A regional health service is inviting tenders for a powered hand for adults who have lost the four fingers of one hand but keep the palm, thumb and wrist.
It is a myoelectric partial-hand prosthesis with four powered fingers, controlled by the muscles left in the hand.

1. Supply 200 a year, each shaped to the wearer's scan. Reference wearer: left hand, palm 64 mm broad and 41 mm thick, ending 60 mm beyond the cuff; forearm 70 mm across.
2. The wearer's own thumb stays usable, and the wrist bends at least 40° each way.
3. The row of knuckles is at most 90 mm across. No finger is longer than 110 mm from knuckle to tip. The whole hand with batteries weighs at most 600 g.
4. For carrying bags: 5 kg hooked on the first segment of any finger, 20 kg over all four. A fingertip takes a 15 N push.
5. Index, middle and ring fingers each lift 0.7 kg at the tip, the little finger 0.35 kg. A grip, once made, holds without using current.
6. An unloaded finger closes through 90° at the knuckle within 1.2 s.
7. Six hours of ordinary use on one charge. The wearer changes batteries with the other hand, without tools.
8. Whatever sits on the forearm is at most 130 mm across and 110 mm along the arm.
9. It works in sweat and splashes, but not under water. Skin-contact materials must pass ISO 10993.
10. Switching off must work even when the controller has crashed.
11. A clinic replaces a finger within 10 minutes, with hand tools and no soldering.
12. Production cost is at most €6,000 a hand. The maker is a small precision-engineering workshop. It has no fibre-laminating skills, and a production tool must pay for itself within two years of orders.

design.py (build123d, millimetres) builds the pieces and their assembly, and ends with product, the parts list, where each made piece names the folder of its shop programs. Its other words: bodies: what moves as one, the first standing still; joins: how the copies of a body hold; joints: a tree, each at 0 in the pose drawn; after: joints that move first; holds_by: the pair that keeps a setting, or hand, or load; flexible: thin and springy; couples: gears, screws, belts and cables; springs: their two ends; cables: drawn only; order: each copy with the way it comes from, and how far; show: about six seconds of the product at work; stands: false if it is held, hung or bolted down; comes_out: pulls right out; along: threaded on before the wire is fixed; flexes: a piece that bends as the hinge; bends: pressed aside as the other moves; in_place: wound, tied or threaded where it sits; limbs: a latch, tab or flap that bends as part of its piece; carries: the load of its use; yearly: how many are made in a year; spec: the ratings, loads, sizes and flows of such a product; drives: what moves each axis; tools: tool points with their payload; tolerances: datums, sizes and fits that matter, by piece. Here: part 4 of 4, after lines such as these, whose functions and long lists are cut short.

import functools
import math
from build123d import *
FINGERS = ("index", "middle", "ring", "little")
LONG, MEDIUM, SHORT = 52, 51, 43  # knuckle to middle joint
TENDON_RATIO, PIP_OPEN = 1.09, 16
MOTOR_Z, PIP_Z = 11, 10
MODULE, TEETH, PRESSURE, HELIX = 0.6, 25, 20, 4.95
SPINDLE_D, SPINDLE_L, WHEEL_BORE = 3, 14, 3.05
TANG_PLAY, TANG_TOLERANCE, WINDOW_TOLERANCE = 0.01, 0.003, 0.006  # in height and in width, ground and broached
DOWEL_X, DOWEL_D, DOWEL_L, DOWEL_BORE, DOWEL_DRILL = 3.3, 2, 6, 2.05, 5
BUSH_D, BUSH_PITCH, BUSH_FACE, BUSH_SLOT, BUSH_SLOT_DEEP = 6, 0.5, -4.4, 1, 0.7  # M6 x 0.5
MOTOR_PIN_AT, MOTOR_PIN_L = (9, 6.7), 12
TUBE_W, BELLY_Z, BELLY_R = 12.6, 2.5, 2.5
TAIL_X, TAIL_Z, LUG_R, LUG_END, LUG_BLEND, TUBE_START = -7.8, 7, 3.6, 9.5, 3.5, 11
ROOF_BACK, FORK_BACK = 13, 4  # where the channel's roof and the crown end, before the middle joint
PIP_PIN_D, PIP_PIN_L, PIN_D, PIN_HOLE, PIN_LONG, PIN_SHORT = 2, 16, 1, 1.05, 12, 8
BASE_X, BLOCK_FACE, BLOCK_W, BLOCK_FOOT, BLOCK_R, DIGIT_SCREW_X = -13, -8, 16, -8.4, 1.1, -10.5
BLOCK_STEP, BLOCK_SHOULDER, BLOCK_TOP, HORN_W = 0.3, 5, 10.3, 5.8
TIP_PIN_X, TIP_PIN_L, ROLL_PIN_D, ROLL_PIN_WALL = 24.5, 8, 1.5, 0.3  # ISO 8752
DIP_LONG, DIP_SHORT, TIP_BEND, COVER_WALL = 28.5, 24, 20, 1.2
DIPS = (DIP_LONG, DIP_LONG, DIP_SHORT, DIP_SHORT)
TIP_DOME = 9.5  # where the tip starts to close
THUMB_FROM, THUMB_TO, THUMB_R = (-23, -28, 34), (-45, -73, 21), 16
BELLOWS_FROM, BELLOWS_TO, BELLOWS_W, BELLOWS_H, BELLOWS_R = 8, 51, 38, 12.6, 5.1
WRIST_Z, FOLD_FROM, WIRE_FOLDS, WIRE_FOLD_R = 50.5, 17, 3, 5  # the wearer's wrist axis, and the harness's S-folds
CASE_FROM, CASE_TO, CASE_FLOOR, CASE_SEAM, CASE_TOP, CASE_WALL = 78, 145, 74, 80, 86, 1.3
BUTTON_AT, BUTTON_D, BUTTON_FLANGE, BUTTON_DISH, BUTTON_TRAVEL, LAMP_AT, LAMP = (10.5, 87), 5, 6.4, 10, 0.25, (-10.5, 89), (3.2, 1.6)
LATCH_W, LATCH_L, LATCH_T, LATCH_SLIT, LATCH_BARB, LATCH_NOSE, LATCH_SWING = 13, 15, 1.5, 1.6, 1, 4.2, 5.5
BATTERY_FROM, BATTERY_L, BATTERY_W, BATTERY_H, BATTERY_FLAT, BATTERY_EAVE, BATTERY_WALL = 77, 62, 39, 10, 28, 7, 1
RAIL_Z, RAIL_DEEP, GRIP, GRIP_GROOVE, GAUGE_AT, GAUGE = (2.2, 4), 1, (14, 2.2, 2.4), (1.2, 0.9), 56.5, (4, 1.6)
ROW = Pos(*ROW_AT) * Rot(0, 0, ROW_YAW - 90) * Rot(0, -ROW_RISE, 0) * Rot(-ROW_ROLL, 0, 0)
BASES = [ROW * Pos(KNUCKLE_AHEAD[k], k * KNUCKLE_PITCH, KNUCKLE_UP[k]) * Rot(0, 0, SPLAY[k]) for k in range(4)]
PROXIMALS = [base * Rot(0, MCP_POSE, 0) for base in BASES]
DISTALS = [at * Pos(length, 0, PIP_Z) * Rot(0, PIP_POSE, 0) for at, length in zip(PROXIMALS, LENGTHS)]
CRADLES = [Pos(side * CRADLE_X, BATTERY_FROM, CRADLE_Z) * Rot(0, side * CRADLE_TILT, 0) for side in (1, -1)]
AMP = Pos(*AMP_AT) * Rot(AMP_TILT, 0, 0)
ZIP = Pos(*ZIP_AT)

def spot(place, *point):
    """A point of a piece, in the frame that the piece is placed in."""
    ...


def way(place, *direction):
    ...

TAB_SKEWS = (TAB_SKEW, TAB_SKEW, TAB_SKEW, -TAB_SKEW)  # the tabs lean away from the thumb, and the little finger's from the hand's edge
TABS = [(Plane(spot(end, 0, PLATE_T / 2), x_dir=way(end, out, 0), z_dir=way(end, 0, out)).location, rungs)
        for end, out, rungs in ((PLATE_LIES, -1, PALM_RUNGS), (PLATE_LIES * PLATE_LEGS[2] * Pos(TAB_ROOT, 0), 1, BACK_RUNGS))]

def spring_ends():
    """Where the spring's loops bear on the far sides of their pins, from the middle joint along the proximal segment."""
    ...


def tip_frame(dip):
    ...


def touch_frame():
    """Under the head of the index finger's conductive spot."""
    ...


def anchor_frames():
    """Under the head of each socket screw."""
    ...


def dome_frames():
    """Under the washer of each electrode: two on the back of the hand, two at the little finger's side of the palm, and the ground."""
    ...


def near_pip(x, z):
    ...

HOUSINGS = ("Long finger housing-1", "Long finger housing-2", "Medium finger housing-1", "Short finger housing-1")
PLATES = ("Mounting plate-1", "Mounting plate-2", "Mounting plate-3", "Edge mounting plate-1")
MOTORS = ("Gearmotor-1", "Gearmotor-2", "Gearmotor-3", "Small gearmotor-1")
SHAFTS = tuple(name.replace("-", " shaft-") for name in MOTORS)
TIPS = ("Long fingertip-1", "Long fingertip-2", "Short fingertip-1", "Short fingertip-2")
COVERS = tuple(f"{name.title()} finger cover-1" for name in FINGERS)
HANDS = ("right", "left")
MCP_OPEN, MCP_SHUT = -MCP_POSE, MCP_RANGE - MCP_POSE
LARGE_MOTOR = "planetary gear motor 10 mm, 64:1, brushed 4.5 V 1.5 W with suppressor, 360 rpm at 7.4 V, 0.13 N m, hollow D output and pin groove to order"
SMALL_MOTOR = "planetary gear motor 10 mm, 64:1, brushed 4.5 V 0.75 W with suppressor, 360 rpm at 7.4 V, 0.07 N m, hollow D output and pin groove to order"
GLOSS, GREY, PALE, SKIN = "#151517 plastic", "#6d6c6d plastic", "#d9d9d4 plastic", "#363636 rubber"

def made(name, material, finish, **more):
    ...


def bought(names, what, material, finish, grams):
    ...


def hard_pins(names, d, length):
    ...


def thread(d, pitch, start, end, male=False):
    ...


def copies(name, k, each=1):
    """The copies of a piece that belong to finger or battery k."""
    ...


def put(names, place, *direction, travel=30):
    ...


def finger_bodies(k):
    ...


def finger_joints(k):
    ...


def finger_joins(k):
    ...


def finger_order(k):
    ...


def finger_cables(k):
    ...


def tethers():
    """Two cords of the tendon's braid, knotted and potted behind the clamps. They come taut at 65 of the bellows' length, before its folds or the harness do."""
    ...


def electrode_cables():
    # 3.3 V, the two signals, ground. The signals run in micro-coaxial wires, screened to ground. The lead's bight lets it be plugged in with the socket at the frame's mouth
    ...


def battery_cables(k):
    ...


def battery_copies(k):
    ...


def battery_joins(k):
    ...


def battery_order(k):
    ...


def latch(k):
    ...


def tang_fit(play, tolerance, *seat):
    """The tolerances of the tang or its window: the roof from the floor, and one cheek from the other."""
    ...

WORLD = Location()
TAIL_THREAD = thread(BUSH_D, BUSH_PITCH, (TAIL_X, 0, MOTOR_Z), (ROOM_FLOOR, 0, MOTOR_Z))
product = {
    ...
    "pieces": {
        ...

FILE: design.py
        **made("Knuckle block", "aluminium 7075-T6", "aluminium"),
        **made("Wiper pad", "PBT-GF30", "black plastic"),
        **made("Contact wiper", "phosphor bronze", "gold", flexible=True),
        **made("Worm wheel", "phosphor bronze", "bronze"),
        **made("Wheel foot", "phosphor bronze", "bronze"),
        **made("Fairing", "PC", GLOSS),
        **made("Knuckle guard", "PA12", "black plastic"),
        **made("Long finger housing", "aluminium 7075-T6", "black anodised", threads=[TAIL_THREAD]),
        **made("Medium finger housing", "aluminium 7075-T6", "black anodised", threads=[TAIL_THREAD]),
        **made("Short finger housing", "aluminium 7075-T6", "black anodised", threads=[TAIL_THREAD]),
        **made("Insulator", "phenolic laminate", "brown plastic"),
        **made("Slip ring", "brass C260", "gold"),
        **made("Worm", "case-hardening steel 16MnCr5", "steel"),
        **made("Tail bush", "phosphor bronze", "bronze", threads=[thread(BUSH_D, BUSH_PITCH, (0, 0, TAIL_X), (0, 0, BUSH_FACE), True)]),
        **made("Thrust plate", "phosphor bronze", "bronze"),
        **made("Tendon roller", "brass C360", "brass"),
        **made("Return spring", "spring steel", "zinc steel"),
        **made("Distal segment", "PA12", "black plastic"),
        **made("Tendon lever", "phosphor bronze", "bronze"),
        **made("Tendon slide", "brass C360", "brass"),
        **made("Long fingertip", "PA12", "black plastic"),
        **made("Short fingertip", "PA12", "black plastic"),
        **{name: entry for cover in COVERS for name, entry in made(cover[:-2], "silicone", SKIN).items()},
        **made("Touch spot", "silicone", "#a8a49a rubber"),  # filled with nickel-graphite; the silver paint that leads from it to the spring is left out
        **made("Socket terminal", "PA12", GLOSS),
        **made("Bellows", "silicone", "#4d4b4b rubber"),
        **made("Bellows clamp", "PA12", "black plastic"),
        **made("Cable grommet", "rubber EPDM", "black rubber"),
        **made("Band nose", "PA12", "#232227 plastic"),
        **made("Band base", "PA12", GREY),
        **made("Band lid", "PA12", GREY),
        **made("Power button", "acetal (POM)", GREY),
        **made("Button seal", "rubber EPDM", "black rubber"),
        **made("Controller board", "FR4", "green plastic"),
        **made("Battery cradle", "PA12", GREY),
        **made("Hatch cover", "PC", GREY),
        **made("Eject spring", "stainless steel 304", "stainless steel"),
        **made("Battery case", "PA12", PALE),
        **made("Battery floor", "PC", PALE),
        **made("Battery contact", "brass C360", "gold"),
        **made("Strap", "fabric", "black fabric"),
        **made("Strap clip", "stainless steel 304", "stainless steel"),
        # Frame, block, digit and tendon screws go in with thread lock. That would crack the fairing, whose screws have a nylon patch
        "Frame screw": {"bought": "ISO7380 M4x6", "finish": "stainless steel"},
        "Terminal screw": {"bought": "ISO7380 M4x8", "finish": "stainless steel"},
        "Block screw": {"bought": "ISO4762 M2x6", "finish": "stainless steel"},
        "Tendon screw": {"bought": "ISO4762 M2x8", "finish": "stainless steel"},
        "Fairing screw": {"bought": "socket cap screw M2 x 4, blackened stainless, nylon locking patch", "material": "stainless steel", "finish": "blackened steel", "grams": 0.24,
                          "threads": [thread(2, 0.4, (0, 0, 0), (0, 0, -4), True)]},
        "Digit screw": {"bought": "ISO10642 M2x8"},
        "Band screw": {"bought": "TAPPING 2.2x9.5", "finish": "stainless steel"},  # with a dab of the lid's sealant
        "Terminal insert": {"bought": "INSERT M4x5"},
        **bought(["Electrode washer"], "conical washer DIN 6796 M3, 7 x 3.2 x 0.6, stainless", "stainless steel", "stainless steel", [0.14]),  # pressed flat by its nut
        "Electrode nut": {"bought": "ISO4035 M3", "finish": "stainless steel"},
        "Knuckle spindle": {"bought": f"ISO2338 {SPINDLE_D}x{SPINDLE_L}", "finish": "stainless steel"},
        "Far hook pin": {"bought": f"ISO2338 {PIN_D}x{PIN_SHORT}", "finish": "stainless steel"},
        **hard_pins(["Joint pin"], PIP_PIN_D, PIP_PIN_L),
        **hard_pins(["Tendon pin", "Digit dowel"], DOWEL_D, DOWEL_L),
        **hard_pins(["Roller pin", "Near hook pin"], PIN_D, PIN_LONG),
        **{name: {"bought": f"slotted spring pin ISO 8752 {ROLL_PIN_D} x {length}, heavy duty, 1.58 kN", "material": "spring steel", "finish": "blackened steel", "grams": grams, "flexible": True}
           for name, length, grams in (("Tip pin", TIP_PIN_L, 0.066), ("Motor pin", MOTOR_PIN_L, 0.1))},
        **bought(["Gearmotor", "Gearmotor shaft"], LARGE_MOTOR, "steel", "steel", [17, 0.4]),
        **bought(["Small gearmotor", "Small gearmotor shaft"], SMALL_MOTOR, "steel", "steel", [14, 0.4]),
        **bought(["Bearing shaft washer", "Bearing housing washer"], "thrust ball bearing F3-6M, 3 x 6 x 2.8, grooved", "bearing steel", "steel", [0.16, 0.16]),
        **bought(["Digit plug", "Harness socket"], "wire-to-wire connector Molex PicoBlade 51047 and 51021, 2-way, 1 A, keyed", "nylon", "white plastic", [0.15, 0.1]),
        **bought(["Lead sleeve"], "silicone sleeving 3 x 2, cut to 5.5", "silicone", "black rubber", [0.03]),
        **bought(["Harness plug"], "plug JST SH 12-way, 1 A", "nylon", "white plastic", [0.2]),
        **bought(["Electrode plug"], "plug JST SH 4-way, 1 A", "nylon", "white plastic", [0.1]),
        **bought(["Battery plug"], "plug Molex Pico-Lock 2.0, 2-way, 6.5 A", "nylon", "white plastic", [0.1]),
        **bought(["Power switch", "Switch stem"], "tactile switch 4.2 x 2.8 x 1.9, surface mount, 3 N", "steel", "black plastic", [0.05, 0.01]),
        **bought(["Electrode eyelet"], "solder eyelet M3, short tail", "brass, tinned", "tinned", [0.06]),
        **bought(["Zip"], "closed-end coil zip, size 3, 50 long, self-locking slider", "polyester", "dark grey plastic", [1.1]),
        **bought(["Light pipe"], "light pipe 3.2 x 1.6 x 6.5", "PC", "clear", [0.03]),
        **bought(["Gauge light pipe"], "light pipe 4 x 1.6 x 7", "PC", "dark grey plastic", [0.05]),
        **bought(["Pogo pin"], "spring-loaded contact pin 2 mm with 3 mm flange, 5 A, 1.8 mm stroke, solder cup", "brass", "gold", [0.12]),
        **bought(["Cell"], "lithium polymer pouch cell 373053, 3.7 V, 0.8 Ah, made to size", "lithium polymer", "aluminium", [14]),
        **bought(["Protection module"], "2S lithium protection module, 5 A, with thermistor and charge lamp", "FR4", "green plastic", [0.5]),
    },
    "tolerances": {"Wheel foot": tang_fit(TANG_PLAY, TANG_TOLERANCE), "Knuckle block": tang_fit(0, WINDOW_TOLERANCE, [BASE_X, 0, BLOCK_SHOULDER])},
    "bodies": {
        "hand": ["Frame-1"],
        **{name: parts for k in range(4) for name, parts in finger_bodies(k).items()},
        "band": ["Bellows-1", "Band nose-1", "Band base-1", "Band lid-1", "Controller board-1", "Power switch-1", "Light pipe-1", "Harness plug-1", "Battery cradle-1",
                 "Bellows clamp-2", "Cable grommet-2", "Button seal-1", "Strap-1", "Strap clip-1", *copies("Band screw", 0, 4), *copies("Battery plug", 0, 2), *copies("Pogo pin", 0, 4),
                 *copies("Hatch cover", 0, 2), *copies("Eject spring", 0, 2)],
        "button": ["Power button-1", "Switch stem-1"],
        **{f"{name} battery": battery_copies(k) for k, name in enumerate(HANDS)},
    },
    "joins": [
        *(join for k in range(4) for join in finger_joins(k)), *battery_joins(0), *battery_joins(1),
        *([anchor, "Inner socket-1", "overmould"] for anchor in copies("Anchor", 0, 4)),
        ["Zip-1", "Inner socket-1", "sew"],
        ["Thumb sleeve-1", "Inner socket-1", "glue"],  # with silicone adhesive; it folds inward when the socket is drawn out
        ["Terminal insert-1", "Socket terminal-1", "press"],  # melted in with a hot tip
        ["Amplifier board-1", "Inner socket-1", "press"], ["Touch spot-1", COVERS[0], "glue"], *(["Bellows-1", clamp, "snap"] for clamp in copies("Bellows clamp", 0, 2)),
        ["Bellows clamp-1", "Socket terminal-1", "glue"], ["Bellows clamp-2", "Band nose-1", "glue"], ["Button seal-1", "Band lid-1", "glue"],
        ["Band lid-1", "Band base-1", "glue"], ["Band nose-1", "Band lid-1", "glue"], ["Band nose-1", "Band base-1", "glue"],  # bedded in neutral-cure silicone, which peels for service
        ["Cable grommet-1", "Bellows clamp-1", "glue"], ["Cable grommet-2", "Band nose-1", "glue"], ["Light pipe-1", "Band lid-1", "glue"], ["Power switch-1", "Controller board-1", "solder"],
        ["Strap-1", "Battery cradle-1", "sew"],  # sewn to itself round the right bar; hook and loop hold it round the left one
        ["Strap clip-1", "Strap-1", "crimp"],
    ],
    "joints": [
        *(joint for k in range(4) for joint in finger_joints(k)),
        # The hinge is the wearer's wrist, under the bellows, which folds and unfolds with it. It also twists and bends sideways
        {"name": "wrist", "type": "hinge", "on": "hand", "moves": "band", "at": [0, (BELLOWS_FROM + BELLOWS_TO) / 2, WRIST_Z], "axis": [1, 0, 0], "range": [-45, 45],
         "flexes": "Bellows-1", "holds_by": "hand"},
        {"name": "button", "type": "slide", "on": "band", "moves": "button", "at": [*BUTTON_AT, CASE_TOP], "axis": [0, 0, -1], "range": [0, BUTTON_TRAVEL]},
        *({"name": f"{name} battery", "type": "slide", "on": "band", "moves": f"{name} battery", "at": spot(at, 0, BATTERY_L / 2, sum(RAIL_Z) / 2), "axis": [0, -1, 0],
           "range": [0, BATTERY_L], "comes_out": True, "after": {f"{name} latch": LATCH_SWING}} for name, at in zip(HANDS, CRADLES)),
    ],
    "limbs": [latch(0), latch(1)],
    # The spring's 10 N mm hold the middle joint open against 4 of the cover and 2 of its weight.
    # The tendon's ratio is its mean: it is 1.24 when open, 0.99 midway and 1.46 when shut, and the middle joint strays up to 3 degrees
    "couples": [couple for k, name in enumerate(FINGERS) for couple in (
        {"follows": f"{name} worm", "drive": f"{name} knuckle", "ratio": TEETH, "between": [f"Worm-{k + 1}", f"Worm wheel-{k + 1}"]},
        {"follows": f"{name} middle joint", "drive": f"{name} knuckle", "ratio": TENDON_RATIO, "cable": True})],
    "springs": [{"copy": f"Return spring-{k + 1}", "from": [f"{name} proximal", spot(at, *spring_ends()[0])], "to": [f"{name} distal", spot(at, *spring_ends()[1])]}
                for k, (name, at) in enumerate(zip(FINGERS, near_pip(0, PIP_Z)))],
    "bends": [*([f"Contact wiper-{i}", f"Slip ring-{i}"] for i in range(1, 9)), ["Button seal-1", "Power button-1"]],
    # Torque: the gearhead's x 25 x the worm's efficiency of 0.39 (friction 0.1 in the mesh and the bushes). Rated 0.062 N m (small: 0.031), within the motor's lasting torque;
    # peak 0.1 (0.055), at the closing current limit. The speed is the free finger's, for the second that a stroke lasts. The worm locks itself, so there is no brake.
    # With the tendon's share and the spring, the payload asks 0.9 N m of the open finger and 0.48 of the shut one (little: 0.39 and 0.22): lifted within the peak, then held without current
    "drives": [{"joint": f"{name} knuckle", "by": [MOTORS[k], SHAFTS[k]], "rated": 0.3 if k == 3 else 0.6, "peak": 0.52 if k == 3 else 0.97, "speed": 85} for k, name in enumerate(FINGERS)],
    "tools": [{"on": TIPS[k], "at": spot(DISTALS[k] * tip_frame(DIPS[k]), TIP_DOME, 0, -3), "payload_kg": 0.35 if k == 3 else 0.7} for k in range(4)],
    # Rails: 7.4 V from each battery (protected at 5 A) over its pogo pins and plug (J2, J3), a 4 A fuse and an ideal diode to the main switch Q1. Behind Q1: the motor rail,
    #   3.3 A with all motors breaking away, and 3.3 V, 30 mA, from the regulator U4.
    # Motors: each on a bridge of four transistors. The processor limits them to 0.72 A (little 0.4 A): the peak torque. A stalled motor is switched off,
    #   at the open stop at half that current. To let go, the limit is 0.9 A (0.5 A) for 0.2 s: 0.13 N m at the worm, where a full grip needs 0.04 and one under 5 kg 0.08.
    #   A two-core lead runs from J1 to each finger's plug, then over wipers and slip rings.
    # Sensors: no encoders; the controller reads each motor's shunt. Five domes feed the amplifier (gain 2000, 16 to 500 Hz), whose four-core lead ends at J1.
    # Stop: the power button SW1 opens Q1 through the on/off chip U7, without the processor; so does the watchdog U8 if the processor hangs. There are no brakes or fans.
    "cables": [*(c for k in range(4) for c in finger_cables(k)), *tethers(), *electrode_cables(), *battery_cables(0), *battery_cables(1)],
    "order": [
        {"put": ["Frame-1"]},
        *(put(plate, base * TABS[0][0] * Rot(0, 0, skew), -1, 0, 0, travel=40) for plate, base, skew in zip(PLATES, BASES, TAB_SKEWS)),
        *(put(f"Lead sleeve-{k + 1}", base, 1, 0, 0) for k, base in enumerate(BASES)),
        *(step for k in (3, 2, 1, 0) for step in finger_order(k)),
        # The harness is made up first. Its five small plugs go one by one through nose, bellows and terminal, and its grommets slip on from the side
        {"group": "controller", "steps": [{"put": ["Controller board-1"]}, put(["Power switch-1", "Switch stem-1"], WORLD, 0, 0, 1),
                                          put("Harness plug-1", WORLD, 0, -1, 0), put(copies("Battery plug", 0, 2), WORLD, 0, 1, 0)]},
        {"group": "terminal", "steps": [{"put": ["Socket terminal-1"]}, put("Terminal insert-1", WORLD, 0, 0, 1)]},
        {"group": "bellows", "steps": [{"put": ["Bellows-1"]}, put("Bellows clamp-1", WORLD, 0, -1, 0), put("Bellows clamp-2", WORLD, 0, 1, 0), put("Cable grommet-1", WORLD, 0, -1, 0)]},
        {"group": "nose", "steps": [{"put": ["Band nose-1"]}, put("Cable grommet-2", WORLD, 0, 1, 0)]},
        {"group": "band", "steps": [
            {"put": ["Band lid-1"]}, put("Light pipe-1", WORLD, 0, 0, 1), put("Power button-1", WORLD, 0, 0, -1), put("Button seal-1", WORLD, 0, 0, -1), put("@nose", WORLD, 0, 0, -1),
            put("@controller", WORLD, 0, 0, -1), put("Band base-1", WORLD, 0, 0, -1), put("Battery cradle-1", WORLD, 0, 0, -1), put(copies("Band screw", 0, 4), WORLD, 0, 0, -1, travel=50),
            put([*copies("Pogo pin", 0, 4), *copies("Eject spring", 0, 2)], WORLD, 0, -1, 0, travel=100), *(put(f"Hatch cover-{k + 1}", at, 0, 0, -1) for k, at in enumerate(CRADLES)),
            {"put": ["Strap-1"], "in_place": "threaded"}, put("Strap clip-1", WORLD, 0, 1, 0, travel=60), put("@bellows", WORLD, 0, -1, 0), put("@terminal", WORLD, 0, -1, 0)]},
        {"group": "socket", "steps": [
            {"put": copies("Anchor", 0, 4)}, {"put": ["Inner socket-1"], "in_place": "poured"},  # pressed and cured round the anchors
            put("Zip-1", ZIP, 0, 0, -1), put("Amplifier board-1", AMP, 0, 0, 1), put("Electrode plug-1", AMP, 0, -1, 0),
            *(step for k, at in enumerate(dome_frames()) for step in ({"put": [f"Electrode dome-{k + 1}"], "path": [way(at, 0, 0, -14), (0, 70, 0)]},
                                                                     *(put(f"Electrode {piece}-{k + 1}", at, 0, 0, 1) for piece in ("washer", "eyelet", "nut"))))]},
        put("@band", WORLD, 0, 1, 0, travel=50), put("Terminal screw-1", WORLD, 0, 0, 1),
        # Each finger's crimped lead is fed through its plate and latched into its plug. The pair is mated in the frame's mouth, and then clipped up
        *({"put": [f"Digit plug-{n}", f"Harness socket-{n}"], "path": [(0, 0, -24), (0, 60, 0)]} for n in range(1, 5)),
        put("@socket", WORLD, 0, 1, 0, travel=70),
        *(put(f"Frame screw-{k + 1}", at, 0, 0, 1) for k, at in enumerate(anchor_frames())),
        put("Thumb sleeve-1", WORLD, *(Vector(THUMB_TO) - Vector(THUMB_FROM)).normalized(), travel=50),
        *({"put": [cover], "along": tip} for cover, tip in zip(COVERS, TIPS)),
        put("Touch spot-1", near_pip(0, PIP_Z)[0] * touch_frame(), 0, 0, 1), *battery_order(0), *battery_order(1),
    ],
    "show": [
        {"move": {f"{name} knuckle": MCP_OPEN for name in FINGERS}, "seconds": 0.5},
        {"move": {f"{name} knuckle": MCP_SHUT for name in FINGERS}, "seconds": 1.3},
        {"move": {"index knuckle": MCP_OPEN, "wrist": 12}, "seconds": 1.2},
        {"move": {"index knuckle": 35, "middle knuckle": 35, "wrist": -12}, "seconds": 1.2},
        {"move": {"ring knuckle": MCP_OPEN, "little knuckle": MCP_OPEN, "wrist": 0}, "seconds": 1.1},
        {"move": {f"{name} knuckle": 0 for name in FINGERS}, "seconds": 0.8},
    ],
    "stands": False,  # it is worn
    "carries": [{"on": list(HOUSINGS), "newtons": 196, "way": way(ROW, 0, 0, 1)}],  # 20 kg on the hand
    # The mass is an estimate: four digits of 48 g, and the rest from its volumes
    "spec": {"grams": 450, "volts": 7.4, "watts": 1.5, "run_hours": 6,
             "loads": [{"on": HOUSINGS[1], "newtons": 49, "way": way(PROXIMALS[1], 0, 0, 1), "at": spot(PROXIMALS[1], LONG - ROOF_BACK, 0, BELLY_Z)},  # 5 kg on one finger
                       {"on": TIPS[0], "newtons": 15, "way": way(DISTALS[0], 0, 0, 1), "at": spot(DISTALS[0] * tip_frame(DIP_LONG), TIP_DOME, 0, -3)}]},
}
